**Background**

Orchard growers raise soil into ridges and irrigation borders between their trees. They need a two-disc ridging plough that cuts two furrows and throws both slices into one ridge in a single pass. It is pulled through tilled, stone-free soil by tractors of 15 to 35 kW. The buyer is a small farm whose driver does the setting and greasing. The maker is a regional works that builds welded farm implements, about 300 of these a year.

**Goals**

- Work 140 mm deep in its normal setting.
- Let the driver set the furrow bottoms from 400 to 550 mm apart with hand tools.
- Let the discs' angle to the travel be set to about 40 degrees, and to either side of it. Their lean from upright must also be adjustable.
- Carry, on each disc, 2.5 kN of draught with 1.75 kN outward and 0.75 kN upward.
- Run in wet, abrasive soil with only periodic greasing.
- Cost no more than €850 to build.

**Constraints**

- Hitch to ISO 730 category 1: 19 mm top pin, 22 mm lower pins, lower balls 35 mm wide, at least 44.5 mm inside the mast, and 460 mm from lower to top pins.
- Lower links at the standard 683 mm span, and close-set links with ball centres about 575 mm apart.
- Mass no more than 200 kg, for the small tractors' lifts.
- Overall width no more than 1.7 m, to pass between rows.
- Stand unaided when parked, on slopes up to 8.5 degrees (ISO 4254-1).
- The works cannot forge or hot-form plate, and has little money for dedicated tooling.

The designer's answer:

**What the soil does to the frame**

The two discs together pull back with 5 kN, about 532 mm below the lower hitch pins, and the soil also lifts them. This pitches the frame by about 3.04 kN m. With the top pin 460 mm above the lower ones, the top link pushes with 3.04/0.46 = 6.6 kN, ignoring the relief from the plough's weight. The outward forces are equal and opposite if the discs are mirrored. A single disc would leave 1.75 kN pushing a light tractor sideways.

**Decisions**

1. **One square toolbar carries everything.** It is a 101.6 mm tube with a 6.35 mm wall, in S355. A snag of 8 kN at one disc, 636 mm below the tube's axis, twists it by 5.1 kN m, or about 44 MPa of shear. A 60 × 4 tube would reach about 203 MPa, which is its shear yield. A solid 60 mm bar is strong enough, but weighs 42 kg against 27 kg and uses up most of the mass margin.

2. **The legs slide and clamp.** Each leg has a 12.7 mm plate above the toolbar and another below, squeezed together by four M16 bolts. At 70 N m each bolt gives about 70/(0.2 × 0.016) = 22 kN. With friction of 0.15 on two faces, the grip is about 26 kN against 1.75 kN of side force. Full torque, near 200 N m, would bend the plates past yield, so 70 N m is the limit. At 40 degrees a leg has 150 mm of travel with its whole plate on the 1,500 mm tube.

3. **Holes set the disc angle.** The bolts straddle the tube with 0.6 to 1.5 mm of clearance, so they block turning. The main and spare holes together give 30, 35, 40, 45 and 50 degrees. The alternative is a round 50 mm shank in a split clamp. It would need about 37 kN of clamping to hold the 275 N m of normal turning moment, and a snag would still turn it.

4. **The legs are forks of flat plate.** Two 12.7 mm cheeks stand parallel to the disc's axle. At 40 degrees the soil loads them with 2.9 kN edgewise and only 0.8 kN sideways. Forged shanks would need dies, which the cost aim and the works rule out.

5. **Two hole patterns set the lean.** A cast arm swings on an M16 pivot and is locked by an M12 bolt 93 mm above it. Holes 4 degrees apart would be 6.5 mm apart and run into each other. So the cheeks' holes are 15 degrees apart and the arm's 11, and the difference gives 12, 16 and 20 degrees. The lock bolt carries under 6 kN in double shear, about 26 MPa. A stop screw in a pocket of the arm holds it between 9 and 23 degrees while the lock bolt is out.

6. **The discs are 550 mm across.** At 16 degrees of lean the axle's nut reaches the soil at about 155 mm of depth. A 500 mm disc with the same dish would stop at about 136 mm and miss the target. The disc is 6.35 mm spring steel with one dish radius of 630 mm. The works can press that cold: the bend strains the skin by only 6.35/(2 × 633) = 0.5%, and the dish's arc is only 3.5% longer than its chord.

7. **Each disc turns on two taper roller bearings.** A thrust of up to 2.8 kN acts 225 mm off the axis. That is 630 N m, or about 11 kN on each bearing over the 56 mm between their load centres. Plain bushes could carry it, but they wear in grit and let the disc wobble. A cassette seal keeps dirt out, behind a guard on the axle that stands 5 mm inside the hub. The axle sees about 103 MPa at the 35 mm seat. A snag could triple that, so it is quenched and tempered 42CrMo4.

8. **The headstock takes both link spacings.** Clevises 577 mm apart take the close-set links. Outside them, turned bosses measure 683 mm over their faces for standard links on through pins. Two mast plates stand 48.6 mm apart inside and carry the top pin 460 mm above the lower ones. At 430 mm it would miss the standard, and the top link would push about 7% harder. A bolted square brace takes about 12 kN from the mast to lugs on the toolbar, so the cross tube is spared most of the twist.

9. **A pinned stand at each end steadies the parked plough.** Parked, it rests on two rims and on two tubes behind the toolbar. With a single stand near the middle, about 280 N down on the toolbar's right end would tip it, and drop 175 kg on the feet of anyone who leans there. With a stand at each end that takes over 1.2 kN in any setting. The stands' arms are welded to the end caps, clear of the legs' travel, and keep a loosened leg from sliding off the toolbar. Each stand has one parking hole for each lean, one for parking on a block, and one that lifts it 520 mm for work.

**Making 300 a year**

- Toolbar, brace, cross tube, sleeve and stand: stock sections, sawn square and drilled. Closed tubes get a 4 mm vent for welding.
- Plates: laser-cut from four stock thicknesses. Each paired plate serves left and right, some of them turned over, which helps the cost.
- Brace, pivot and lock holes in the welded plates: cut undersize, then drilled in line after welding, with a gauge block between the cheeks.
- Hub arm and hub: sand-cast ductile iron, 600 of each. They need draft, and stock on the machined faces.
- Axle and bosses: turned from bar.
- Disc: blanked with its square holes, dished, countersunk, oil-hardened, then ground to a 33 degree bevel.
- Bought: bearings, seals, caps, grease nipples, fasteners, stand pins, clips and tube plugs.

**Assembly**

1. Weld the toolbar, headstock, legs and stands in jigs. Paint them with the fitted holes masked.
2. Press each axle into its arm and tighten its nut.
3. Fit cups, large cone, seal and nipple to the hub and slide it on. Add the small cone, washer and slotted nut. Set the play, then fit split pin and cap.
4. Bolt the headstock to the toolbar, and fit brace and stands.
5. Clamp the legs at mirrored places. Hang the arms and fit the stop screws and lock bolts.
6. Bolt on the discs and grease the hubs.

**Check against the brief**

- Depth of 140 mm: met in the normal setting, with about 155 mm. At 12 degrees of lean it is 180 mm, but at 20 degrees only 130 mm.
- Furrow spacing of 400 to 550 mm: met, about 350 to 650 mm at 40 degrees and 16 degrees of lean. At a disc angle of 50 degrees it starts only at about 460 mm, as turning the legs swings the discs' lowest points outward, and the leg plates meet the headstock clamp sooner. That misses 400 mm, as 45 degrees does by about 6 mm. It stays open: the leg plates must be shortened and their bolts set closer together, or the buyer asked whether these angles need the closest spacing.
- Disc angle and lean: met, with five angles and three leans. At 30 degrees the bevel should rub from about 90 mm of depth, so that setting is for shallow work. This is an estimate to be tested.
- Soil loads: to be tested. The members worked out above are well below yield, but welds and forks need a loaded trial.
- Sealing in wet soil: to be tested.
- Hitch pins, mast width and both link spacings: met. The holes are 19.48 and 22.5 mm for 19 and 22 mm pins, the mast is 48.6 mm inside against at least 44.5 mm, and the 57 mm clevises take the 35 mm balls. The spacings are 577 mm for about 575 mm, and 683 mm as asked.
- Mast height of 460 mm: met.
- Mass of 200 kg: met, at about 181 kg.
- Width of 1.7 m: met, at about 1.66 m over the feet of the stands.
- Parking on 8.5 degrees: to be tested. I estimate about 9 degrees in the worst setting, where the plough tips forward over its discs.
- Cost of €850: not costed. Stock sections, shared plates and catalogue bearings serve it, but materials, castings, bought parts and shop hours must be priced before release.
- Little dedicated tooling: not shown. The disc's blanking and dishing dies, the patterns for two castings and the welding jigs still need prices.

**Weak spots**

- The forks have no trip or shear bolt. A snag of about 8 kN should bend the cheeks, so the plough is for stone-free ground only.
- Parked, the plough tips most easily forward. About 1 kN down on the front of the headstock does it in the normal setting, and about 450 N with the discs at 30 degrees and 12 degrees of lean. The manual must warn people off the headstock, and settings are changed on the tractor. A warning alone leaves the hazard open: the headstock needs a front prop, which isn't in the model yet. On uneven ground the parked plough can also rock from one disc to the other.
- The disc's skin should reach about 45 HRC, but the core of its thick middle only about 41.

design.py (build123d, millimetres) builds the pieces and their assembly, and ends with product, the parts list, where each made piece names the folder of its shop programs. Its other words: bodies: what moves as one, the first standing still; joins: how the copies of a body hold; joints: a tree, each at 0 in the pose drawn; flexible: thin and springy; stops: copies that meet at the end of a range; order: each copy with the way it comes from, and how far; show: about six seconds of the product at work; stands: false if it is held, hung or bolted down; mounted: what a wall, door or bench holds; set: formed after fitting; bends: pressed aside as the other moves; digs: goes into the ground; carries: the load of its use; yearly: how many are made in a year; spec: the ratings, loads, sizes and flows of such a product. Part 1 of 2:

FILE: design.py
"""Two-disc ridging plough for a three-point hitch. It travels toward -y."""
from math import asin, cos, degrees, radians, sin, sqrt, tan

from build123d import *


THIN, MEDIUM, THICK, HEAVY = 6.35, 9.53, 12.7, 15.88  # inch stock for 6, 10, 12 and 16 mm plate
HOLE_M10, HOLE_M12, HOLE_M16 = 11, 13, 17
CLOSE_M12, CLOSE_M16 = 12.3, 16.27  # for bolts that work as pins; the larger is a 41/64 inch drill
VENT = 4  # in closed, welded tubes

# Toolbar
BAR, BAR_LENGTH = 101.6, 1500  # 4 inch stock for a 100 mm tube
BAR_WALL, BAR_CORNER = 6.35, 12
CAP_INSET = 2
LUG_WIDTH, LUG_HOLE_Z = 76, 98  # heights from here on are above the toolbar's axis
SPACER_D = 45

# Headstock, for ISO 730 category 1 pins and balls. The clevises take the close-set links of an orchard tractor;
# links at the standard span bear on the outer bosses, on through pins.
LOWER_SPAN, LOWER_HOLE, UPPER_HOLE = 683, 22.5, 19.48
BOSS_D, BOSS_HEIGHT, CLEVIS_GAP = 38.1, 12, 57
LOWER_HOLES = [(-475, -104), (-429, -104)]
CROSS_D, CROSS_WALL, CROSS_AT, CROSS_PLAY = 42.4, 5, (-436, 10), 0.8  # 1 1/4 inch pipe
CLAMP_X, CLAMP_HEIGHT, CLAMP_CORNER = (202, 337), 166, 10
CLAMP_BOLTS = [(x, z) for x in (223, 293) for z in (-62, 62)]
ROOT_Y = -BAR / 2 - THICK
HITCH_OUTLINE = [(ROOT_Y, -72), (ROOT_Y, 78), (-152, 108, 24), (-176, 62, 20), (-392, -4, 10), (-412, 44, 30),
                 (-472, 44, 34), (-476, -40, 10), (-506, -58, 10), (-508, -160, 8), (-470, -160, 20),
                 (-385, -112, 200), (-180, -72, 500)]  # corners: y, z, radius
HITCH_WINDOW = [(-375, -55, 3), (-203, -26, 5), (-203, 14, 5)]
UPPER_HOLES = [(-452, 356), (-452, 269), (-352, 250)]  # the first is 460 above the lower holes; the rear one only stows the pin
MAST_HOLE = (-428, 203)
MAST_OUTLINE = [(-470, -24, 33), (-402, -24, 33), (-380, 214, 14), (-312, 220, 20), (-300, 328, 26),
                (-479, 392, 28), (-479, 262, 40), (-467, 238, 40)]
BRACE, BRACE_WALL, BRACE_CORNER, BRACE_ENDS, BRACE_PLAY = 47.625, 4.76, 7, (36, 28), 0.5

# Legs. The plates' holes give five disc angles; the bolts straddle the toolbar, 0.6 to 1.5 mm clear of it.
LEG_PLATE = (260, 144, 220)  # length, width at the ends, width at the middle
LEG_BOLT_X, LEG_BOLT_INSET, LEG_BOLT_Y = 103, 45, BAR / 2 + 9.5
INDEX_STEPS = [(5, 178, 173), (10, 149, 206)]  # turn, and reach to the front and rear spare hole
DISC_ANGLE, LEG_TRAVEL = 40, 150
PIVOT = (-62, -352)  # along the leg, and below the index plate
TILT, LOCK_RADIUS, CHEEK_STEP = 16, 93, 15
ARM_STEP = 11  # each of the cheeks' three lock holes has its own in the arm, for 12, 16 and 20 degrees of tilt
TAB, TAB_PLAY = (40, 10), 0.25  # sets each cheek in a slot of the index plate, under the toolbar
CHEEK_OUTLINE = [(-67, 0), (-68, -50, 300), (-52, -168, 300), (-92, -295, 300), (-99, -385, 33), (-36, -388, 33),
                 (-12, -304, 200), (52, -212, 130), (59, 0)]
CHEEK_WINDOW = [(-30, -44, 6), (-17, -150, 250), (-32, -272, 3), (6, -165, 200), (14, -44, 6)]

# Hub arm, about its pivot; x runs outward along the axle
ARM_WIDTH, ARM_DEPTH, ARM_PLAY, ARM_DRAFT = 67, 75, 0.4, 2
AXLE_DROP, EYE_LENGTH, EYE_D, EYE_BORE = 66, 80, 58, 36
NUT_SEAT_D, NUT_SEAT_DEPTH = 50, 5  # counterbore for the axle's washer
ARM_LEAD, EYE_CHAMFER = (3, 12), 2.5  # lead-in between the cheeks, and room for the axle's fillet
POCKET, POCKET_Z, ARM_WEB = (26, 46), 48, 16  # the stop screw stands in it, and catches the arm while the lock bolt is out

# Axle and hub
COLLAR_D, COLLAR_Z, SLIP = 60, 3, 0.02
GUARD_Z, GUARD_GAP = (10, 16), 0.5  # the collar flares into a dirt guard, which stands inside the hub's mouth and covers the seal
SEAL, SEAL_Z, SEAL_LEAD = (48, 75, 14), 17, (44.5, 4)  # cassette seal: shaft, H8 bore, width; lead-in to DIN 3760
BIG_BEARING, BIG_Z = (35, 72, 18.25, 17, 15), 33  # 30207: bore, outside, width, cone width, cup width
SMALL_BEARING, SMALL_Z = (30, 62, 17.25, 16, 14), 78  # 30206
CONE_CORNER, SHANK_FILLET = 1.5, 2  # the axle's radii at the large bearing and under the collar
CAGE_D, CAGE_ROOM = 63, 4  # recess for the large bearing's cage
END_PLAY, SEAT_GRIP, EYE_GRIP, SEAL_GRIP = 0.05, 0.05, 0.05, 0.3
AXLE_Z, WAIST_D, RELIEF = (-110, 121), 32, 3.5
TAIL_THREAD, NOSE_THREAD = (30, 2), (24, 1.5)
PIN_D, PIN_Z, PIN_TURNS = 5, 115, (0, 90)  # two holes and six slots set the end play in steps of 0.125
HUB_D, HUB_Z, HUB_BORE, HUB_DRAFT = 86, 11, 55, 2
BARREL_D, BARREL_Z, NOSE_D, NOSE_Z = 93, 40, 69, 104
BELL_D, BELL_MOUTH, BELL_Z, BELL_WALL, BELL_FILLET = 136, 152, 98, 12, 6
FLANGE_D, FLANGE_T, FLANGE_SEAT_D, FLANGE_STEP = 236, 12, 172, 12
NIPPLE_Z, NIPPLE_THREAD = 63, (10, 1)
CAP_SPIGOT, CAP_HEIGHT, CAP_WALL, CAP_RIM, CAP_GRIP = 8, 20.5, 1, 77, 0.08  # the rim overhangs the nose, for a screwdriver; the disc keeps the cap in

# Disc: a spherical dish, bevelled on its back
DISC_D, DISH_RADIUS, DISC_Z = 550, 630, 132
EDGE_LAND, BEVEL_ANGLE = 1.5, 33  # to the plane of the rim; it clears the furrow's wall at disc angles from 35 degrees
BOLT_CIRCLE, DISC_BOLTS, DISC_PHASE, COUNTERSINK = 196, 4, -20, 19.8
SQUARE_HOLE, SQUARE_CORNER, NECK_DEPTH = 11.5, 1.5, 5  # for the neck of a DIN 608 plough bolt

# Stand
STAND_Y = 200  # behind the toolbar's axis; each stand's arm is welded to an end cap
STAND_D, STAND_WALL, STAND_TOP, FOOT_D = 33.7, 5, 730, 100  # 1 inch pipe
SLEEVE, SLEEVE_WALL, SLEEVE_CORNER, SLEEVE_Z, STAND_PIN_Z = 44.45, 3.96, 7, (-85, 32), -70
STAND_LIFTS = (70, 520)  # holes to park on a block and to clear the soil beside the furrows, besides one to park at each tilt
STAND_PIN, CLIP_WIRE, CLIP_AT = (12, 60, 20, 4), 3, 54.5  # ISO 2341: shank, length, head, head height

# Bought fasteners, by thread; bolts are class 8.8. Clamp and pivot nuts take 70 N m; the brace's bolts are pins, and only snug.
FLATS, HEAD, PITCH = {10: 16, 12: 18, 16: 24, 24: 36, 30: 46}, {12: 7.5, 16: 10}, {10: 1.5, 12: 1.75, 16: 2}
NUT = {10: (8.4, 11.4), 12: (10.8, 14.4), 16: (14.8, 19.6), 24: (11, 19), 30: (25.6, 25.6)}  # height of the hexagon, and overall
WASHER = {10: (10.5, 20, 2), 12: (13, 24, 2.5), 16: (17, 30, 3), 24: (25, 44, 4), 30: (31.4, 47, 5.8)}  # bore, outside, thickness
CLAMP_BOLT, MAST_BOLT, LUG_BOLT, PIVOT_BOLT, LOCK_BOLT = (16, 160), (16, 100), (16, 120), (16, 130), (12, 120)
STOP_SCREW = (16, 25)  # in the rear cheek
DISC_SCREW, SCREW_HEAD = (10, 35), (19.6, 8)  # DIN 608: head, and depth of the square neck

# Sizes that follow
OUTER_X = LOWER_SPAN / 2 - BOSS_HEIGHT - THICK  # inner faces of the plates
INNER_X = OUTER_X - CLEVIS_GAP - THICK
CROSS_HOLE = (CROSS_AT[0], CROSS_AT[1] - CROSS_PLAY / 2)  # the plates hang on the tube for welding
MAST_X, LUG_X = BRACE / 2 + BRACE_PLAY, BRACE / 2 + THIN + BRACE_PLAY
CHEEK_Y = ARM_WIDTH / 2 + ARM_PLAY
LEG_X = CLAMP_X[1] + LEG_PLATE[0] / 2
LEG_BOLTS = [(-LEG_BOLT_X, -LEG_BOLT_Y), (LEG_BOLT_X, -LEG_BOLT_Y), (-LEG_BOLT_X, LEG_BOLT_Y), (LEG_BOLT_INSET, LEG_BOLT_Y)]
BRACE_RUN = Vector(0, -MAST_HOLE[0], LUG_HOLE_Z - MAST_HOLE[1])
BRACE_HOLES = (0, BRACE_RUN.length)
BRACE_SPAN = (-BRACE_ENDS[0], BRACE_RUN.length + BRACE_ENDS[1])
STAND_X = BAR_LENGTH / 2 + THIN + SLEEVE / 2
STAND_ARM_LENGTH = STAND_Y - SLEEVE / 2 + BAR / 2 - CAP_INSET  # reaches to the end cap's front edge
LEG_ROOM = BAR_LENGTH / 2 + THIN - LEG_X - LEG_BOLT_INSET - CLAMP_BOLT[0] / 2  # until a leg's rear bolt meets the stand's arm
SHANK_LENGTH = EYE_LENGTH - NUT_SEAT_DEPTH  # from the axle's collar to its washer
WASHER_Z = SMALL_Z + SMALL_BEARING[2] + END_PLAY
BOLT_LEAN = degrees(asin(BOLT_CIRCLE / 2 / DISH_RADIUS))
SQUARE_RADIUS = BOLT_CIRCLE / 2 + NECK_DEPTH * sin(radians(BOLT_LEAN))
GUARD_D = SEAL[1] - 2 * GUARD_GAP
TILTS = [TILT + k * (CHEEK_STEP - ARM_STEP) for k in (-1, 0, 1)]
STOP_AT = (PIVOT[0] + POCKET_Z * sin(radians(TILT)), PIVOT[1] + POCKET_Z * cos(radians(TILT)))
STOP_ROOM = (POCKET[0] - STOP_SCREW[0]) / 2 + (CHEEK_Y + THICK - STOP_SCREW[1] - ARM_WEB / 2) * tan(radians(2 * ARM_DRAFT))
TILT_SWING = degrees(asin(STOP_ROOM / POCKET_Z))


def dish(r, behind=0):
    """The point (r, z) on the disc's hollow face, or on a face so far behind it."""
    return r, DISC_Z + DISH_RADIUS - sqrt((DISH_RADIUS + behind) ** 2 - r ** 2)


def bar_height(tilt):
    """The toolbar's axis above the floor, when the rims rest on it."""
    down, back = AXLE_DROP + DISC_D / 2, EYE_LENGTH / 2 + RIM_Z - EDGE_LAND
    return down * cos(radians(tilt)) - back * sin(radians(tilt)) - PIVOT[1] + THICK + BAR / 2


RIM_Z = dish(DISC_D / 2)[1]
BAR_Z = bar_height(TILT)
STAND_HOLES = [bar_height(tilt) + STAND_PIN_Z for tilt in TILTS] + [BAR_Z + STAND_PIN_Z - lift for lift in STAND_LIFTS]
STAND_OUT, STAND_TRAVEL = BAR_Z + SLEEVE_Z[0] - STAND_TOP, BAR_Z + SLEEVE_Z[0] - THIN
DISC_SCREWS = [Rot(0, 0, DISC_PHASE + k * 360 / DISC_BOLTS) * Pos(BOLT_CIRCLE / 2, 0, dish(BOLT_CIRCLE / 2)[1]) * Rot(0, -BOLT_LEAN, 0)
               for k in range(DISC_BOLTS)]  # square to the dish
ON_FLOOR = (Align.CENTER, Align.CENTER, Align.MIN)
HANGING = (Align.CENTER, Align.CENTER, Align.MAX)


def outline(corners):
    """A face from corners (x, y), rounded where a radius follows."""
    with BuildSketch() as sketch:
        Polygon(*[corner[:2] for corner in corners], align=None)
        for x, y, *radius in corners:
            if radius:
                fillet(sketch.vertices().sort_by_distance((x, y, 0))[0], *radius)
    return sketch.sketch


def turned(points):
    """A body of revolution about z from points (r, z), rounded where a radius follows."""
    with BuildPart() as body:
        with BuildSketch(Plane.XZ):
            add(outline(points))
        revolve(axis=Axis.Z)
    return body.part


def square_tube(side, wall, corner, start, end):
    with BuildPart() as tube:
        with BuildSketch(Plane.XY.offset(start)):
            RectangleRounded(side, side, corner)
            RectangleRounded(side - 2 * wall, side - 2 * wall, corner - wall, mode=Mode.SUBTRACT)
        extrude(amount=end - start)
    return tube.part


def ring(bore, outside, height):
    with BuildPart() as body:
        with BuildSketch():
            Circle(outside / 2)
            if bore:
                Circle(bore / 2, mode=Mode.SUBTRACT)
        extrude(amount=height)
    return body.part


# Toolbar weldment

def make_toolbar():
    with BuildPart() as bar:
        add(square_tube(BAR, BAR_WALL, BAR_CORNER, -BAR_LENGTH / 2, BAR_LENGTH / 2))
        with Locations(Plane.XZ.offset(BAR / 2)):
            Hole(VENT / 2, 2 * BAR_WALL)
    return bar.part


def make_end_cap():
    with BuildPart() as cap:
        with BuildSketch():
            RectangleRounded(BAR - 2 * CAP_INSET, BAR - 2 * CAP_INSET, BAR_CORNER - CAP_INSET)
        extrude(amount=THIN)
    return cap.part


def make_brace_lug():
    with BuildPart() as lug:
        with BuildSketch():
            with Locations((0, BAR / 2)):
                Rectangle(LUG_WIDTH, LUG_HOLE_Z - BAR / 2, align=(Align.CENTER, Align.MIN))
            with Locations((0, LUG_HOLE_Z)):
                Circle(LUG_WIDTH / 2)
                Circle(CLOSE_M16 / 2, mode=Mode.SUBTRACT)
        extrude(amount=MEDIUM)
    return lug.part


def make_stand_arm():
    return square_tube(SLEEVE, SLEEVE_WALL, SLEEVE_CORNER, 0, STAND_ARM_LENGTH)  # open in front, so it needs no vent


def make_stand_sleeve():
    with BuildPart() as sleeve:
        add(square_tube(SLEEVE, SLEEVE_WALL, SLEEVE_CORNER, *SLEEVE_Z))
        with Locations(Plane.XZ * Pos(0, STAND_PIN_Z)):
            Hole(HOLE_M12 / 2)
    return sleeve.part


# Headstock

def make_outer_hitch_plate():
    with BuildPart() as plate:
        with BuildSketch():
            add(outline(HITCH_OUTLINE))
            add(outline(HITCH_WINDOW), mode=Mode.SUBTRACT)
        extrude(amount=THICK)
        with Locations(*LOWER_HOLES):
            Hole(LOWER_HOLE / 2)
    return plate.part


def make_inner_hitch_plate():
    with BuildPart() as plate:
        add(make_outer_hitch_plate())
        with Locations(CROSS_HOLE):
            Hole((CROSS_D + CROSS_PLAY) / 2)
    return plate.part


def make_hitch_boss():
    with BuildPart() as boss:
        add(ring(LOWER_HOLE, BOSS_D, BOSS_HEIGHT))
        chamfer(boss.faces().sort_by(Axis.Z)[-1].outer_wire().edges(), 1)
    return boss.part


def make_cross_tube():
    with BuildPart() as tube:
        Cylinder(CROSS_D / 2, 2 * OUTER_X)
        Hole(CROSS_D / 2 - CROSS_WALL)
        with Locations(Plane.XZ.offset(CROSS_D / 2)):
            Hole(VENT / 2, 2 * CROSS_WALL)
    return tube.part


def make_mast_plate():
    with BuildPart() as plate:
        with BuildSketch():
            add(outline(MAST_OUTLINE))
        extrude(amount=MEDIUM)
        with Locations(*UPPER_HOLES):
            Hole(UPPER_HOLE / 2)
        with Locations(MAST_HOLE):
            Hole(CLOSE_M16 / 2)
        with Locations(CROSS_HOLE):
            Hole((CROSS_D + CROSS_PLAY) / 2)
    return plate.part


def make_clamp_plate(thickness=THICK):
    with BuildPart() as plate:
        with BuildSketch():
            with Locations((sum(CLAMP_X) / 2, 0)):
                RectangleRounded(CLAMP_X[1] - CLAMP_X[0], CLAMP_HEIGHT, CLAMP_CORNER)
        extrude(amount=thickness)
        with Locations(*CLAMP_BOLTS):
            Hole(HOLE_M16 / 2)
    return plate.part


def make_backing_plate():
    return make_clamp_plate(HEAVY)


def make_brace():
    with BuildPart() as brace:
        add(square_tube(BRACE, BRACE_WALL, BRACE_CORNER, *BRACE_SPAN))
        with Locations(*[Plane.YZ * Pos(0, z) for z in BRACE_HOLES]):
            Hole(CLOSE_M16 / 2)
    return brace.part


def make_brace_spacer():
    return ring(HOLE_M16, SPACER_D, THIN)


# Legs

def leg_holes():
    """Each other disc angle keeps the two holes at one end and takes two spare ones at the other."""
    holes = [*LEG_BOLTS, (LEG_BOLT_X, LEG_BOLT_Y)]
    for end in (1, -1):
        for turn, front, rear in INDEX_STEPS:
            for y, reach in ((-LEG_BOLT_Y, front), (LEG_BOLT_Y, rear)):
                holes.append((end * (LEG_BOLT_X - reach * cos(radians(turn))), y - reach * sin(radians(turn))))
    return holes


def make_top_plate():
    x, y, crown = (size / 2 for size in LEG_PLATE)
    with BuildPart() as plate:
        with BuildSketch() as sketch:
            with BuildLine():
                for end in (1, -1):
                    ThreePointArc((-x, end * y), (0, end * crown), (x, end * y))
                    Line((end * x, -y), (end * x, y))
            make_face()
            fillet(sketch.vertices(), CLAMP_CORNER)
        extrude(amount=THICK)
        with Locations(*leg_holes()):
            Hole(HOLE_M16 / 2)
    return plate.part


def make_index_plate():
    with BuildPart() as plate:
        add(make_top_plate())
        with BuildSketch():
            with Locations(Rot(0, 0, DISC_ANGLE)), GridLocations(0, 2 * CHEEK_Y + THICK, 1, 2):
                Rectangle(TAB[0] + 2 * TAB_PLAY, THICK + 2 * TAB_PLAY)
        extrude(amount=THICK, mode=Mode.SUBTRACT)
    return plate.part


def lock_holes(step, at=(0, 0), lean=0):
    """Three places on an arc above the pivot, so many degrees apart."""
    return [(at[0] + LOCK_RADIUS * sin(radians(lean + turn)), at[1] + LOCK_RADIUS * cos(radians(lean + turn))) for turn in (-step, 0, step)]


def make_cheek():
    with BuildPart() as cheek:
        with BuildSketch():
            add(outline(CHEEK_OUTLINE))
            Rectangle(*TAB, align=(Align.CENTER, Align.MIN))
            add(outline(CHEEK_WINDOW), mode=Mode.SUBTRACT)
        extrude(amount=THICK)
        with Locations(PIVOT):
            Hole(CLOSE_M16 / 2)
        with Locations(*lock_holes(CHEEK_STEP, PIVOT, TILT)):
            Hole(CLOSE_M12 / 2)
    return cheek.part


def make_rear_cheek():
    with BuildPart() as cheek:
        add(make_cheek())
        with Locations(STOP_AT):
            Hole(STOP_SCREW[0] / 2)
    return cheek.part


def arm_body(width):
    """The cast arm: round on top, drafted from its middle plane, half round under the axle."""
    radius, top = ARM_WIDTH / 2, LOCK_RADIUS + ARM_DEPTH / 2
    lead = [(radius - ARM_LEAD[0] * k, top + ARM_LEAD[1] * (k - 1)) for k in (2, -1)]
    with BuildPart() as body:
        with BuildSketch(Plane.XZ):
            with Locations((0, LOCK_RADIUS)):
                Circle(ARM_DEPTH / 2)
                Rectangle(ARM_DEPTH, LOCK_RADIUS + AXLE_DROP + ARM_WIDTH, align=(Align.CENTER, Align.MAX))
        extrude(amount=width / 2, taper=ARM_DRAFT)
        mirror(about=Plane.XZ)
        with BuildSketch(Plane.YZ):
            with Locations((0, -AXLE_DROP)):
                Circle(radius)
            Polygon(*lead, (lead[1][0], -AXLE_DROP), (0, -AXLE_DROP), (0, lead[0][1]), align=None)
            mirror(about=Plane.YZ)
        extrude(amount=ARM_DEPTH, both=True, mode=Mode.INTERSECT)
        with BuildSketch(Plane.XZ.offset(ARM_WEB / 2)):
            with Locations((0, POCKET_Z)):
                RectangleRounded(*POCKET, 12)
        pocket = extrude(amount=width / 2, taper=-2 * ARM_DRAFT, mode=Mode.SUBTRACT)
        mirror(pocket, Plane.XZ, mode=Mode.SUBTRACT)
        fillet(body.edges().filter_by(lambda edge: all(abs(abs(end.Y) - ARM_WEB / 2) < 0.01 for end in edge.vertices())), 6)
    return body.part


def arm_eye(stock=0):
    """The pads round the axle, flaring at 45 degrees into the arm."""
    half = [(0, EYE_LENGTH / 2 + stock), (EYE_D / 2 - stock, EYE_LENGTH / 2 + stock), (EYE_D / 2 + 4, EYE_LENGTH / 2 - 4)]
    return Plane.YZ * Pos(0, -AXLE_DROP) * turned([*half, *[(r, -z) for r, z in reversed(half)]])


def make_hub_arm():
    with BuildPart() as arm:
        add(arm_body(ARM_WIDTH))
        add(arm_eye())
        with Locations(Plane.YZ * Pos(0, -AXLE_DROP, EYE_LENGTH / 2)):
            CounterBoreHole(EYE_BORE / 2, NUT_SEAT_D / 2, NUT_SEAT_DEPTH)
        with Locations(Plane.YZ * Pos(0, -AXLE_DROP, -EYE_LENGTH / 2) * Rot(180, 0, 0)):
            CounterSinkHole(EYE_BORE / 2, EYE_BORE / 2 + EYE_CHAMFER, counter_sink_angle=90)
        with Locations(Plane.XZ):
            Hole(CLOSE_M16 / 2)
            with Locations(*lock_holes(ARM_STEP)):
                Hole(CLOSE_M12 / 2)
    return arm.part


# Hub and disc

def thread_end(thread, shoulder, tip):
    """Points (r, z) from a shoulder through the relief and the thread to the chamfered tip."""
    d, pitch = thread
    way, root = (1 if tip > shoulder else -1), d / 2 - 0.8 * pitch
    return [(root, shoulder), (root, shoulder + way * RELIEF), (d / 2, shoulder + way * (RELIEF + 1.5 * pitch)),
            (d / 2, tip - way * pitch), (d / 2 - pitch, tip)]


def axle_halves():
    """The axle's outline from its collar to the tail, and from its collar to the nose."""
    shank, big, small = (EYE_BORE + EYE_GRIP) / 2, (BIG_BEARING[0] - SLIP) / 2, (SMALL_BEARING[0] - SLIP) / 2
    tail_z, big_end, nose_z = 4 - SHANK_LENGTH, BIG_Z + BIG_BEARING[2], WASHER_Z - 0.5
    tail = [(GUARD_D / 2, GUARD_Z[0]), (COLLAR_D / 2, COLLAR_Z), (COLLAR_D / 2, 1), (COLLAR_D / 2 - 1, 0), (shank, 0, SHANK_FILLET),
            (shank, tail_z + 3), (shank - 1, tail_z), *thread_end(TAIL_THREAD, tail_z, AXLE_Z[0])]
    nose = [(GUARD_D / 2, GUARD_Z[1] - 0.5), (GUARD_D / 2 - 0.5, GUARD_Z[1]), (SEAL[0] / 2, GUARD_Z[1], CONE_CORNER),
            (SEAL[0] / 2, BIG_Z - SEAL_LEAD[1]), (SEAL_LEAD[0] / 2, BIG_Z), (big, BIG_Z, CONE_CORNER), (big, big_end),
            (WAIST_D / 2, big_end + 4), (WAIST_D / 2, SMALL_Z - 5), (small, SMALL_Z - 2), (small, nose_z - 1), (small - 1, nose_z),
            *thread_end(NOSE_THREAD, nose_z, AXLE_Z[1])]
    return tail, nose

def make_axle():
    tail, nose = axle_halves()
    with BuildPart() as axle:
        add(turned([(0, AXLE_Z[0]), *reversed(tail), *nose, (0, AXLE_Z[1])]))
        with Locations(*[Rot(0, 0, turn) * Pos(0, 0, PIN_Z) * Rot(0, 90, 0) for turn in PIN_TURNS]):
            Hole(PIN_D / 2)
    return axle.part


def flange_back(r):
    """The point (r, z) on the cone that the disc's nuts bear on."""
    seat = (DISC_SCREWS[0] * Pos(0, 0, -THIN - FLANGE_T)).position
    return r, seat.Z + (r - Vector(seat.X, seat.Y).length) * tan(radians(BOLT_LEAN))

def hub_bell():
    """Corners (r, z, radius) of the hub's faces that stay as cast: outside, and inside the bell."""
    draft, back, seat = tan(radians(HUB_DRAFT)), BELL_Z - BELL_WALL, flange_back(FLANGE_SEAT_D / 2)
    outside = [(BARREL_D / 2, BARREL_Z), (BARREL_D / 2 + (back - BARREL_Z) * draft, back, 2 * BELL_FILLET),
               (BELL_D / 2 + BELL_WALL, back, 2 * BELL_FILLET), (seat[0], seat[1] - FLANGE_STEP)]
    inside = [dish(BELL_MOUTH / 2, THIN), (BELL_D / 2, BELL_Z, BELL_FILLET),
              (NOSE_D / 2 + 1, BELL_Z, 3), (NOSE_D / 2, NOSE_Z)]
    return outside, inside


def hub_bore():
    """Points (r, z) through the hub, from the disc's side to the arm's."""
    big, small = ((bearing[1] - SEAT_GRIP) / 2 for bearing in (BIG_BEARING, SMALL_BEARING))
    shoulder, seal, seal_end = BIG_Z + BIG_BEARING[2], SEAL[1] / 2, SEAL_Z + SEAL[2]
    return [(small + 1, NOSE_Z), (small, NOSE_Z - 1), (small, SMALL_Z), (HUB_BORE / 2, SMALL_Z),
            (HUB_BORE / 2, shoulder + CAGE_ROOM), (CAGE_D / 2, shoulder + CAGE_ROOM), (CAGE_D / 2, shoulder),
            (big, shoulder), (big, seal_end + 1), (big + 0.3, seal_end), (seal, seal_end), (seal, HUB_Z + 1.5), (seal + 0.5, HUB_Z)]


def make_hub():
    outside, inside = hub_bell()
    rim = FLANGE_D / 2
    with BuildPart() as hub:
        with BuildSketch(Plane.XZ):
            add(outline([(HUB_D / 2 - 1, HUB_Z), (HUB_D / 2, HUB_Z + 1), (HUB_D / 2, BARREL_Z), *outside,
                         flange_back(FLANGE_SEAT_D / 2), flange_back(rim), dish(rim, THIN), *inside, *hub_bore()]))
            with BuildLine():  # the flange's face is hollowed to the disc's back
                RadiusArc(dish(rim, THIN), inside[0], DISH_RADIUS + THIN)
                Line(dish(rim, THIN), inside[0])
            make_face(mode=Mode.SUBTRACT)
        revolve(axis=Axis.Z)
        with Locations(*DISC_SCREWS), Locations((0, 0, -THIN)):  # countersunk for the bolts' square necks
            CounterSinkHole(HOLE_M10 / 2, COUNTERSINK / 2, FLANGE_T + 1, 90)
        with Locations(Plane.YZ.offset(BARREL_D / 2) * Pos(0, NIPPLE_Z)):
            Hole(NIPPLE_THREAD[0] / 2, HUB_D / 4)
    return hub.part


def make_disc():
    rim = DISC_D / 2
    with BuildPart() as disc:
        with BuildSketch(Plane.XZ):
            with BuildLine():
                RadiusArc(dish(rim), dish(0), DISH_RADIUS)
                Line(dish(0), dish(0, THIN))
                RadiusArc(dish(rim, THIN), dish(0, THIN), DISH_RADIUS + THIN)
                Line(dish(rim, THIN), dish(rim))
            make_face()
            with Locations(Pos(rim, RIM_Z - EDGE_LAND) * Rot(0, 0, BEVEL_ANGLE)):  # cutting edge
                Rectangle(16 * THIN, 2 * THIN, align=(Align.CENTER, Align.MAX), mode=Mode.SUBTRACT)
        revolve(axis=Axis.Z)
        with Locations(*DISC_SCREWS):
            CounterSinkHole(HOLE_M10 / 2 - 0.5, COUNTERSINK / 2, 2 * THIN, 90)
        with BuildSketch():
            with PolarLocations(SQUARE_RADIUS, DISC_BOLTS, DISC_PHASE):
                RectangleRounded(SQUARE_HOLE, SQUARE_HOLE, SQUARE_CORNER)
        extrude(amount=RIM_Z, mode=Mode.SUBTRACT)
    return disc.part


# Stand

def make_stand_tube():
    with BuildPart() as tube:
        with Locations((0, 0, THIN)):
            add(ring(STAND_D - 2 * STAND_WALL, STAND_D, STAND_TOP - THIN))
        with Locations(*[Plane.XZ * Pos(0, z) for z in STAND_HOLES]):
            Hole(HOLE_M12 / 2)
    return tube.part


def make_stand_foot():
    return ring(HOLE_M12, FOOT_D, THIN)  # drain hole


# Bought parts

def hexagon(flats, height):
    corner = flats / sqrt(3)
    edge = (corner - flats / 2) * 0.8
    with BuildPart() as body:
        with BuildSketch():
            RegularPolygon(corner, 6)
        extrude(amount=height)
        add(turned([(0, 0), (flats / 2, 0), (corner + 0.1, edge), (corner + 0.1, height - edge), (flats / 2, height), (0, height)]), mode=Mode.INTERSECT)
    return body.part


def make_bolt(d, length):
    with BuildPart() as bolt:
        add(hexagon(FLATS[d], HEAD[d]))
        Cylinder(d / 2, length, align=HANGING)
        chamfer(bolt.edges().sort_by(Axis.Z)[0], 0.6)
    return bolt.part


def make_nut(d):
    body, height = NUT[d]
    with BuildPart() as nut:
        add(hexagon(FLATS[d], body))
        if height > body:  # the collar that holds the nylon insert
            with Locations((0, 0, body)):
                Cone(0.47 * FLATS[d], 0.4 * FLATS[d], height - body, align=ON_FLOOR)
        Hole(d / 2)
    return nut.part


def make_disc_screw():
    (d, length), (head, neck) = DISC_SCREW, SCREW_HEAD
    top = (head - COUNTERSINK) / 2
    with BuildPart() as screw:
        add(turned([(0, top), (head / 2, top), (d / 2 - 0.1, top - (head - d) / 2 - 0.1), (d / 2, top - neck),
                    (d / 2, top - length + 1), (d / 2 - 1, top - length), (0, top - length)]))
        with BuildSketch(Plane.XY.offset(top)):
            RectangleRounded(d, d, 1)
        extrude(amount=-neck)
    return screw.part


def make_cone(bore, outside, width, cone, cup):
    """A taper roller bearing's inner ring with its rollers; its back is at z = 0."""
    return turned([(bore / 2, CONE_CORNER), (bore / 2 + CONE_CORNER, 0), (bore / 2 + 7, 0), (outside / 2 - 3.1, width - cup),
                   (outside / 2 - 6.1, width - 1.25), (bore / 2, cone)])


def make_cup(bore, outside, width, cone, cup):
    return turned([(outside / 2 - 3, width - cup), (outside / 2, width - cup), (outside / 2, width),
                   (outside / 2 - 6, width), (outside / 2 - 6, width - 1.25)])


def make_seal():
    """The cassette's case, steel with a rubber skin. Its three lips run on its own sleeve, keep soil out and let spare grease pass."""
    shaft, rim, width = SEAL[0] / 2, (SEAL[1] + SEAL_GRIP) / 2, SEAL[2]
    return turned([(rim, width - 1), (rim, 0), (rim - 2, 0), (rim - 2, 2), (shaft + 2, 2), (shaft + 2, width), (rim - 0.6, width)])


def make_seal_sleeve():
    bore, shaft, rim, width = (SEAL[0] - SEAL_GRIP) / 2, SEAL[0] / 2, SEAL[1] / 2, SEAL[2]
    return turned([(bore, 1), (bore + 1, 0), (rim - 2.5, 0), (rim - 2.5, 2), (shaft + 2, 2), (shaft + 2, width), (bore, width)])


def make_hub_cap():
    """A pressed grease cap, folded out into a rim."""
    wall = (SMALL_BEARING[1] - SEAT_GRIP + CAP_GRIP) / 2
    inner = wall - CAP_WALL
    return turned([(wall - 0.5, -CAP_SPIGOT), (wall, 1.5 - CAP_SPIGOT), (wall, 0), (CAP_RIM / 2, 0, 0.8), (CAP_RIM / 2, 2 * CAP_WALL, 0.8),
                   (wall, 2 * CAP_WALL), (wall, CAP_HEIGHT, 5), (0, CAP_HEIGHT), (0, CAP_HEIGHT - CAP_WALL),
                   (inner, CAP_HEIGHT - CAP_WALL, 5 - CAP_WALL), (inner, -CAP_SPIGOT)])


def make_castle_nut():
    d = NOSE_THREAD[0]
    body, height = NUT[d]
    with BuildPart() as nut:
        add(hexagon(FLATS[d], body), rotation=(0, 0, 30))
        Cylinder(FLATS[d] / 2 - 1, height, align=ON_FLOOR)
        Hole(d / 2)
        with Locations((0, 0, body)), PolarLocations(0, 3, 0, 180):
            Box(FLATS[d], PIN_D + 0.5, height - body, align=ON_FLOOR, mode=Mode.SUBTRACT)
    return nut.part


def make_split_pin():
    with BuildPart() as pin:
        with Locations(Plane.YZ.offset(-20)):
            Cylinder(2.4, 34, align=ON_FLOOR)
        with BuildSketch(Plane.XZ):  # the eye stands on edge in the nut's slot
            with Locations((16.8, 0)):
                Circle(4.6)
                Circle(2.3, mode=Mode.SUBTRACT)
        extrude(amount=2.45, both=True)
        with Locations((-19.2, 0, -1)):  # legs spread along the nut
            Box(2.2, 4.6, 14)
    return pin.part


def make_nipple():
    with BuildPart() as nipple:
        add(hexagon(11, 3))
        add(turned([(0, -6), (5, -6), (5, 1), (2.4, 3), (2.4, 6), (3.25, 7.5), (3.25, 9), (2, 10.5), (0, 10.5)]))
    return nipple.part


def make_stand_pin():
    d, length, head, height = STAND_PIN
    with BuildPart() as pin:
        Cylinder(head / 2, height, align=ON_FLOOR)
        Cylinder(d / 2, length, align=HANGING)
        chamfer([pin.edges().sort_by(Axis.Z)[end] for end in (0, -1)], 1.5)
        with Locations(Plane.YZ * Pos(0, -CLIP_AT)):
            Hole((CLIP_WIRE + 0.2) / 2)
    return pin.part


def make_plug():
    bore = STAND_D - 2 * STAND_WALL
    with BuildPart() as plug:
        Cylinder(STAND_D / 2, 1.5, align=ON_FLOOR)
        with Locations((0, 0, -12)):
            add(ring(bore - 7, bore - 4, 12))
        with Locations(*[(0, 0, z) for z in (-12, -8, -4)]):  # thin ribs, wider than the bore
            add(ring(bore - 5, bore + 0.6, 0.8))
    return plug.part


def make_clip():
    with BuildPart() as clip:
        with BuildLine() as path:
            FilletPolyline((-18, 0), (42, 0), (42, 16), (20, 16), (9, 4.5), (0, 8.6), (-9, 4.5), (-18, 10), radius=4)
        with BuildSketch(Plane.YZ.offset(-18)):
            Circle(CLIP_WIRE / 2)
        sweep(path=path.line)
    return clip.part


# Places
SIDES = (1, -1)  # right, left
BAR_AT = Pos(0, 0, BAR_Z)
STAND = {s: Pos(s * STAND_X, STAND_Y) for s in SIDES}
PIN_AT = {s: STAND[s] * BAR_AT * Pos(0, SLEEVE / 2, STAND_PIN_Z) * Rot(-90, 0, 0) for s in SIDES}
LEG = {s: BAR_AT * Pos(s * LEG_X, 0, -BAR / 2 - THICK) * Rot(0, 0, 90 - s * (90 - DISC_ANGLE)) for s in SIDES}
ARM = {s: LEG[s] * Pos(PIVOT[0], 0, PIVOT[1]) * Rot(0, TILT, 0) for s in SIDES}
HUB = {s: ARM[s] * Pos(-EYE_LENGTH / 2, 0, -AXLE_DROP) * Rot(0, -90, 0) for s in SIDES}


def across(x, y=0, z=0):
    """A place beside the toolbar's axis, with its own x along y, y up, and z along x."""
    return BAR_AT * Pos(x, y, z) * Plane.YZ.location


def pair(x, thickness):
    """Places of two plates that stand x to the right and to the left."""
    return [across(x), across(-x - thickness)]


def flipped(side, thickness):
    """Turns a plate over for the left side."""
    return Location() if side > 0 else Pos(0, 0, thickness) * Rot(0, 180, 0)


def under(place, grip, d=None):
    """The place of the washer at the far side of a grip, or, with its thread, of the nut."""
    return place * Pos(0, 0, -grip - (WASHER[d][2] if d else 0)) * Rot(180, 0, 0)


HEAD_GRIP, CLAMP_GRIP, CHEEK_GRIP = THICK + BAR + HEAVY, BAR + 2 * THICK, 2 * (CHEEK_Y + THICK)
HEAD_BOLTS = [BAR_AT * Pos(s * x, ROOT_Y, z) * Rot(90, 0, 0) for s in SIDES for x, z in CLAMP_BOLTS]
PLATE_BOLTS = [BAR_AT * Pos(s * (LEG_X + x), y, CLAMP_GRIP / 2) for s in SIDES for x, y in LEG_BOLTS]
BRACE_BOLTS = [(across(MAST_X + MEDIUM, *MAST_HOLE), 2 * (MAST_X + MEDIUM)), (across(LUG_X + MEDIUM, 0, LUG_HOLE_Z), 2 * (LUG_X + MEDIUM))]
PIVOT_BOLTS = [ARM[s] * Rot(s * 90, 0, 0) * Pos(0, 0, CHEEK_GRIP / 2) for s in SIDES]
LOCK_BOLTS = [ARM[s] * Pos(0, 0, LOCK_RADIUS) * Rot(s * 90, 0, 0) * Pos(0, 0, CHEEK_GRIP / 2) for s in SIDES]
STOP_SCREWS = [ARM[s] * Pos(0, 0, POCKET_Z) * Rot(-s * 90, 0, 0) * Pos(0, 0, CHEEK_GRIP / 2) for s in SIDES]
M16_JOINTS = [*[(at, HEAD_GRIP) for at in HEAD_BOLTS], *[(at, CLAMP_GRIP) for at in PLATE_BOLTS], *BRACE_BOLTS,
              *[(at, CHEEK_GRIP) for at in PIVOT_BOLTS]]
SCREWS = [HUB[s] * at for s in SIDES for at in DISC_SCREWS]
BOSS_FACES = [(OUTER_X + THICK, 1), (INNER_X, -1)]


def copies(piece, places):
    return [place * piece for place in places]


def on_hubs(piece, place=Location()):
    return [HUB[s] * place * piece for s in SIDES]


if __name__ == "__main__":
    small_at = Pos(0, 0, SMALL_Z + SMALL_BEARING[2]) * Rot(180, 0, 0)
    assembly = Compound(children=[
        across(0) * make_toolbar(),  # Toolbar-1
        *copies(make_end_cap(), pair(BAR_LENGTH / 2, THIN)),  # End cap
        *copies(make_brace_lug(), pair(LUG_X, MEDIUM)),  # Brace lug
        *copies(make_stand_arm(), [BAR_AT * Pos(s * STAND_X, STAND_Y - SLEEVE / 2) * Rot(90, 0, 0) for s in SIDES]),  # Stand arm
        *copies(make_stand_sleeve(), [at * BAR_AT for at in STAND.values()]),  # Stand sleeve
        across(0, *CROSS_AT) * make_cross_tube(),  # Cross tube-1
        *copies(make_mast_plate(), pair(MAST_X, MEDIUM)),  # Mast plate
        *copies(make_inner_hitch_plate(), pair(INNER_X, THICK)),  # Inner hitch plate
        *copies(make_outer_hitch_plate(), pair(OUTER_X, THICK)),  # Outer hitch plate
        *copies(make_hitch_boss(), [across(s * x, *at) * flipped(s * way, 0) for s in SIDES for x, way in BOSS_FACES for at in LOWER_HOLES]),  # Hitch boss
        *copies(make_clamp_plate(), [BAR_AT * Plane.XZ.offset(BAR / 2).location * flipped(s, THICK) for s in SIDES]),  # Clamp plate
        *copies(make_backing_plate(), [BAR_AT * Plane.XZ.offset(-BAR / 2 - HEAVY).location * flipped(s, HEAVY) for s in SIDES]),  # Backing plate
        BAR_AT * Plane((0, *MAST_HOLE), (1, 0, 0), BRACE_RUN).location * make_brace(),  # Brace-1
        *copies(make_brace_spacer(), [Pos(0, 0, LUG_HOLE_Z) * at for at in pair(BRACE / 2, THIN)]),  # Brace spacer
        *copies(make_top_plate(), [BAR_AT * Pos(s * LEG_X, 0, BAR / 2) * flipped(s, THICK) for s in SIDES]),  # Top plate
        *copies(make_index_plate(), [BAR_AT * Pos(s * LEG_X, 0, -CLAMP_GRIP / 2) * flipped(s, THICK) for s in SIDES]),  # Index plate
        *copies(make_cheek(), [LEG[s] * Plane.XZ.offset(s * (CHEEK_Y + THICK / 2) - THICK / 2).location for s in SIDES]),  # Cheek
        *copies(make_rear_cheek(), [LEG[s] * Plane.XZ.offset(-s * (CHEEK_Y + THICK / 2) - THICK / 2).location for s in SIDES]),  # Rear cheek
        *copies(make_hub_arm(), ARM.values()),  # Hub arm
        *on_hubs(make_axle()),  # Axle
        *on_hubs(make_hub()),  # Hub
        *on_hubs(make_hub_cap(), Pos(0, 0, NOSE_Z)),  # Hub cap
        *on_hubs(make_disc()),  # Disc
        *copies(make_stand_tube(), STAND.values()),  # Stand tube
        *copies(make_stand_foot(), STAND.values()),  # Stand foot
        *copies(make_plug(), [at * Pos(0, 0, STAND_TOP) for at in STAND.values()]),  # Tube plug
        *copies(make_stand_pin(), PIN_AT.values()),  # Stand pin
        *copies(make_clip(), [at * Pos(0, 0, -CLIP_AT) for at in PIN_AT.values()]),  # Clip
        *on_hubs(make_seal(), Pos(0, 0, SEAL_Z)),  # Seal
        *on_hubs(make_seal_sleeve(), Pos(0, 0, SEAL_Z)),  # Seal sleeve
        *on_hubs(make_cone(*BIG_BEARING), Pos(0, 0, BIG_Z)),  # Large cone
        *on_hubs(make_cup(*BIG_BEARING), Pos(0, 0, BIG_Z)),  # Large cup
        *on_hubs(make_cone(*SMALL_BEARING), Pos(0, 0, END_PLAY) * small_at),  # Small cone
        *on_hubs(make_cup(*SMALL_BEARING), small_at),  # Small cup
        *on_hubs(ring(*WASHER[24]), Pos(0, 0, WASHER_Z)),  # Thrust washer
        *on_hubs(make_castle_nut(), Pos(0, 0, WASHER_Z + WASHER[24][2])),  # Castle nut
        *on_hubs(make_split_pin(), Pos(0, 0, PIN_Z)),  # Split pin
        *on_hubs(make_nipple(), Pos(BARREL_D / 2 + 1, 0, NIPPLE_Z) * Rot(0, 90, 0)),  # Grease nipple
        *on_hubs(ring(*WASHER[30]), under(Location(), SHANK_LENGTH)),  # Axle washer
        *on_hubs(make_nut(30), under(Location(), SHANK_LENGTH, 30)),  # Axle nut
        *copies(make_disc_screw(), SCREWS),  # Disc screw
        *copies(ring(*WASHER[10]), [under(at, THIN + FLANGE_T) for at in SCREWS]),  # Washer M10
        *copies(make_nut(10), [under(at, THIN + FLANGE_T, 10) for at in SCREWS]),  # Nut M10
        *copies(make_bolt(*LOCK_BOLT), LOCK_BOLTS),  # Lock bolt
        *copies(ring(*WASHER[12]), [under(at, CHEEK_GRIP) for at in LOCK_BOLTS]),  # Washer M12
        *copies(make_nut(12), [under(at, CHEEK_GRIP, 12) for at in LOCK_BOLTS]),  # Nut M12
        *copies(make_bolt(*CLAMP_BOLT), HEAD_BOLTS + PLATE_BOLTS),  # Clamp bolt
        BRACE_BOLTS[0][0] * make_bolt(*MAST_BOLT),  # Mast bolt-1
        BRACE_BOLTS[1][0] * make_bolt(*LUG_BOLT),  # Lug bolt-1
        *copies(make_bolt(*PIVOT_BOLT), PIVOT_BOLTS),  # Pivot bolt
        *copies(make_bolt(*STOP_SCREW), STOP_SCREWS),  # Stop screw
        *copies(ring(*WASHER[16]), [under(*joint) for joint in M16_JOINTS]),  # Washer M16
        *copies(make_nut(16), [under(*joint, 16) for joint in M16_JOINTS]),  # Nut M16
    ])

ORANGE, BLACK, ZINC = "#f5300a paint", "black paint", "#b9a04b zinc steel"
BOLT_OUT, CLIP_OUT, PIN_OUT = 125, 45, 70  # each is drawn right out
NUT_OFF = 90 * 360
SOIL, SOIL_RADIUS = Vector(1750, 2500, 750), 225  # newtons on each disc (outward, back, up), and how far below its axis they act
S235, S355, IRON = "mild steel S235", "structural steel S355", "ductile iron"


def made(material, finish, *names):
    return {name: {"folder": name.lower().replace(" ", "_"), "material": material, "finish": finish} for name in names}


def named(piece, *numbers):
    return [f"{piece}-{n}" for n in numbers]


def origin(place):
    return list(place.position)


def way(place, direction=(0, 0, 1)):
    return list((place * Pos(direction)).position - place.position)


def thread(male, size, start, end):
    return [{"male": male, "d": size[0], "pitch": size[1], "from": start, "to": end}]


def plain_bolt(d, length):
    """ISO 4014: the plain shank reaches through the shear planes."""
    return {"bought": f"hexagon bolt ISO 4014 M{d}x{length}, 8.8", "material": "steel", "finish": ZINC,
            "threads": thread(True, (d, PITCH[d]), [0, 0, 2 * d + (6 if length <= 125 else 12) - length], [0, 0, -length])}


def put(names, direction=None, travel=None):
    return {"put": names, "from": direction, "travel": travel} if direction else {"put": names}


def bolted(bolts, numbers, place, d, length):
    """Steps for parallel bolts, and then their washers and nuts."""
    back = way(place, (0, 0, -1))
    return [put(bolts, way(place), length + 5), put(named(f"Washer M{d}", *numbers), back, 40), put(named(f"Nut M{d}", *numbers), back, 40)]

def side_of(s):
    """One side's bodies, joins, joints and steps of assembly."""
    n, hand = (1, "right") if s > 0 else (2, "left")
    four = range(4 * n - 3, 4 * n + 1)
    leg_bolts, pivot = [k + len(HEAD_BOLTS) for k in four], len(M16_JOINTS) - 2 + n
    inward, outward, lock = way(HUB[s]), way(HUB[s], (0, 0, -1)), LOCK_BOLTS[n - 1]
    bosses = named("Hitch boss", *four)

    def own(*pieces):
        return [f"{piece}-{n}" for piece in pieces]

    return {
        "bodies": {
            f"{hand} leg": [*own("Index plate", "Top plate", "Cheek", "Rear cheek", "Pivot bolt", "Stop screw"), *named("Clamp bolt", *leg_bolts),
                            *named("Washer M16", *leg_bolts, pivot), *named("Nut M16", *leg_bolts, pivot)],
            f"{hand} arm": own("Hub arm", "Axle", "Axle washer", "Axle nut", "Seal sleeve", "Large cone", "Small cone", "Thrust washer",
                               "Castle nut", "Split pin"),
            f"{hand} disc": [*own("Hub", "Disc", "Hub cap", "Seal", "Large cup", "Small cup", "Grease nipple"),
                             *named("Disc screw", *four), *named("Washer M10", *four), *named("Nut M10", *four)],
            f"{hand} lock bolt": own("Lock bolt"),
            f"{hand} lock nut": own("Nut M12", "Washer M12"),
            f"{hand} stand": own("Stand tube", "Stand foot", "Tube plug"),
            f"{hand} stand pin": own("Stand pin"),
            f"{hand} clip": own("Clip")},
        "joins": [  # MIG fillet welds
            *[[*own(piece, base), "weld"] for piece, base in (("Stand arm", "End cap"), ("Stand sleeve", "Stand arm"), ("Stand foot", "Stand tube"))],
            *[[copy, "Toolbar-1", "weld"] for copy in own("End cap", "Brace lug")],
            *[[copy, "Cross tube-1", "weld"] for copy in own("Mast plate", "Inner hitch plate", "Outer hitch plate")],
            *[[copy, *own("Clamp plate"), "weld"] for copy in own("Inner hitch plate", "Outer hitch plate")],
            *[[boss, *own("Outer hitch plate" if k < 2 else "Inner hitch plate"), "weld"] for k, boss in enumerate(bosses)],
            *[[cheek, *own("Index plate"), "weld"] for cheek in own("Cheek", "Rear cheek")],
            *[[*own(piece, "Hub"), "press"] for piece in ("Large cup", "Small cup", "Seal", "Hub cap")],
            *[[*own(piece, "Axle"), "press"] for piece in ("Hub arm", "Seal sleeve")],
            [*own("Tube plug", "Stand tube"), "press"]],
        "joints": [
            # The leg slides once its four nuts are slack; rebolted through the spare holes, it also turns 5 or 10 degrees each way
            {"name": f"{hand} width", "type": "slide", "on": "frame", "moves": f"{hand} leg", "at": origin(LEG[s]), "axis": [s, 0, 0],
             "range": [0, LEG_ROOM], "holds_by": [*own("Top plate"), "Toolbar-1"]},
            {"name": f"{hand} lock nut", "type": "screw", "on": f"{hand} lock bolt", "moves": f"{hand} lock nut", "at": origin(lock),
             "axis": way(lock, (0, 0, -1)), "pitch": PITCH[12], "range": [0, NUT_OFF], "comes_out": True},
            {"name": f"{hand} lock bolt", "type": "slide", "on": f"{hand} leg", "moves": f"{hand} lock bolt", "at": origin(lock), "axis": way(lock),
             "range": [0, BOLT_OUT], "comes_out": True, "after": {f"{hand} lock nut": NUT_OFF}},
            # The arm swings once the pivot's nut is slack too; the lock bolt goes back in only at the three tilts
            {"name": f"{hand} tilt", "type": "hinge", "on": f"{hand} leg", "moves": f"{hand} arm", "at": origin(ARM[s]), "axis": way(ARM[s], (0, 1, 0)),
             "range": [-TILT_SWING, TILT_SWING], "holds_by": own("Lock bolt", "Hub arm"),
             "after": {f"{hand} lock nut": NUT_OFF, f"{hand} lock bolt": BOLT_OUT}},
            {"name": f"{hand} disc", "type": "hinge", "on": f"{hand} arm", "moves": f"{hand} disc", "at": origin(HUB[s]), "axis": way(HUB[s], (0, 0, -s))},
            {"name": f"{hand} stand pin", "type": "slide", "on": "frame", "moves": f"{hand} stand pin", "at": origin(PIN_AT[s]), "axis": [0, 1, 0],
             "range": [0, PIN_OUT], "comes_out": True, "after": {f"{hand} clip": CLIP_OUT}},
            {"name": f"{hand} clip", "type": "slide", "on": f"{hand} stand pin", "moves": f"{hand} clip", "at": origin(PIN_AT[s] * Pos(0, 0, -CLIP_AT)),
             "axis": [1, 0, 0], "range": [0, CLIP_OUT], "comes_out": True},
            {"name": f"{hand} stand", "type": "slide", "on": "frame", "moves": f"{hand} stand", "at": origin(STAND[s] * BAR_AT), "axis": [0, 0, 1],
             "range": [STAND_OUT, STAND_TRAVEL], "comes_out": True, "holds_by": own("Stand pin", "Stand tube"),
             "after": {f"{hand} clip": CLIP_OUT, f"{hand} stand pin": PIN_OUT}}],
        "stops": [{"joint": f"{hand} width", "at": 0, "between": own("Top plate", "Clamp plate")},
                  {"joint": f"{hand} width", "at": LEG_ROOM, "between": [f"Clamp bolt-{leg_bolts[-1]}", *own("Stand arm")]},
                  {"joint": f"{hand} stand", "at": STAND_TRAVEL, "between": own("Stand foot", "Stand sleeve")},
                  *[{"joint": f"{hand} tilt", "at": end * TILT_SWING, "between": own("Hub arm", "Stop screw")} for end in (-1, 1)]],
        "headstock": [
            *[put(own(plate), [s, 0, 0], OUTER_X + THICK) for plate in ("Mast plate", "Inner hitch plate", "Outer hitch plate")],
            put(bosses[:2], [s, 0, 0], 20), put(bosses[2:], [-s, 0, 0], 20), put(own("Clamp plate"), [0, 1, 0], 20)],
        "groups": [
            {"group": f"{hand} stand", "steps": [
                put(own("Stand tube")), put(own("Stand foot"), [0, 0, -1], 20), put(own("Tube plug"), [0, 0, 1], 20)]},
            {"group": f"{hand} leg", "steps": [put(own("Index plate")), *[put([cheek], [0, 0, -1], 20) for cheek in own("Cheek", "Rear cheek")]]},
            {"group": f"{hand} hub", "steps": [
                put(own("Hub")), put(own("Small cup"), inward, 70), *[put([copy], outward, 50) for copy in own("Large cup", "Large cone")],
                put(own("Seal", "Seal sleeve"), outward, 30), put(own("Grease nipple"), way(HUB[s], (1, 0, 0)), 20)]},
            {"group": f"{hand} arm", "steps": [
                put(own("Hub arm")), put(own("Axle"), inward, 115), *[put([copy], outward, 40) for copy in own("Axle washer", "Axle nut")],
                put([f"@{hand} hub"], inward, 115), *[put([copy], inward, 70) for copy in own("Small cone", "Thrust washer", "Castle nut")],
                {"put": own("Split pin"), "path": [way(HUB[s], (36, 0, 0)), way(HUB[s], (0, 0, 40))]}, put(own("Hub cap"), inward, 50)]}],
        "order": [
            put([f"@{hand} leg"], [0, 0, -1], 40), put(own("Top plate"), [0, 0, 1], 40),
            *bolted(named("Clamp bolt", *leg_bolts), leg_bolts, Location(), *CLAMP_BOLT),
            put([f"@{hand} arm"], [0, 0, -1], 180), *bolted(own("Pivot bolt"), [pivot], PIVOT_BOLTS[n - 1], *PIVOT_BOLT),
            put(own("Stop screw"), way(STOP_SCREWS[n - 1]), 30), *bolted(own("Lock bolt"), [n], lock, *LOCK_BOLT),
            {"put": own("Disc"), "path": [way(HUB[s], (0, 0, 20)), way(HUB[s], (-DISC_D, 0, 0))]},
            *[step for k in four for step in bolted([f"Disc screw-{k}"], [k], SCREWS[k - 1], *DISC_SCREW)]]}


right, left = map(side_of, SIDES)
head_bolts = range(1, len(HEAD_BOLTS) + 1)
product = {
    "name": "Two-disc ridging plough",
    "yearly": 300,
    "pieces": {
        **made(S355, ORANGE, "Toolbar", "Cross tube", "Mast plate", "Inner hitch plate", "Outer hitch plate", "Hitch boss", "Clamp plate",
               "Backing plate", "Brace lug", "Top plate", "Index plate", "Cheek", "Rear cheek"),
        **made(S355, BLACK, "Stand tube"),
        **made(S235, ORANGE, "End cap", "Stand arm", "Stand sleeve", "Brace", "Brace spacer"),
        **made(S235, BLACK, "Stand foot"),
        **made(IRON, BLACK, "Hub arm", "Hub"),
        **made("alloy steel 42CrMo4", BLACK, "Axle"),  # bar as sold, quenched and tempered to about 30 HRC
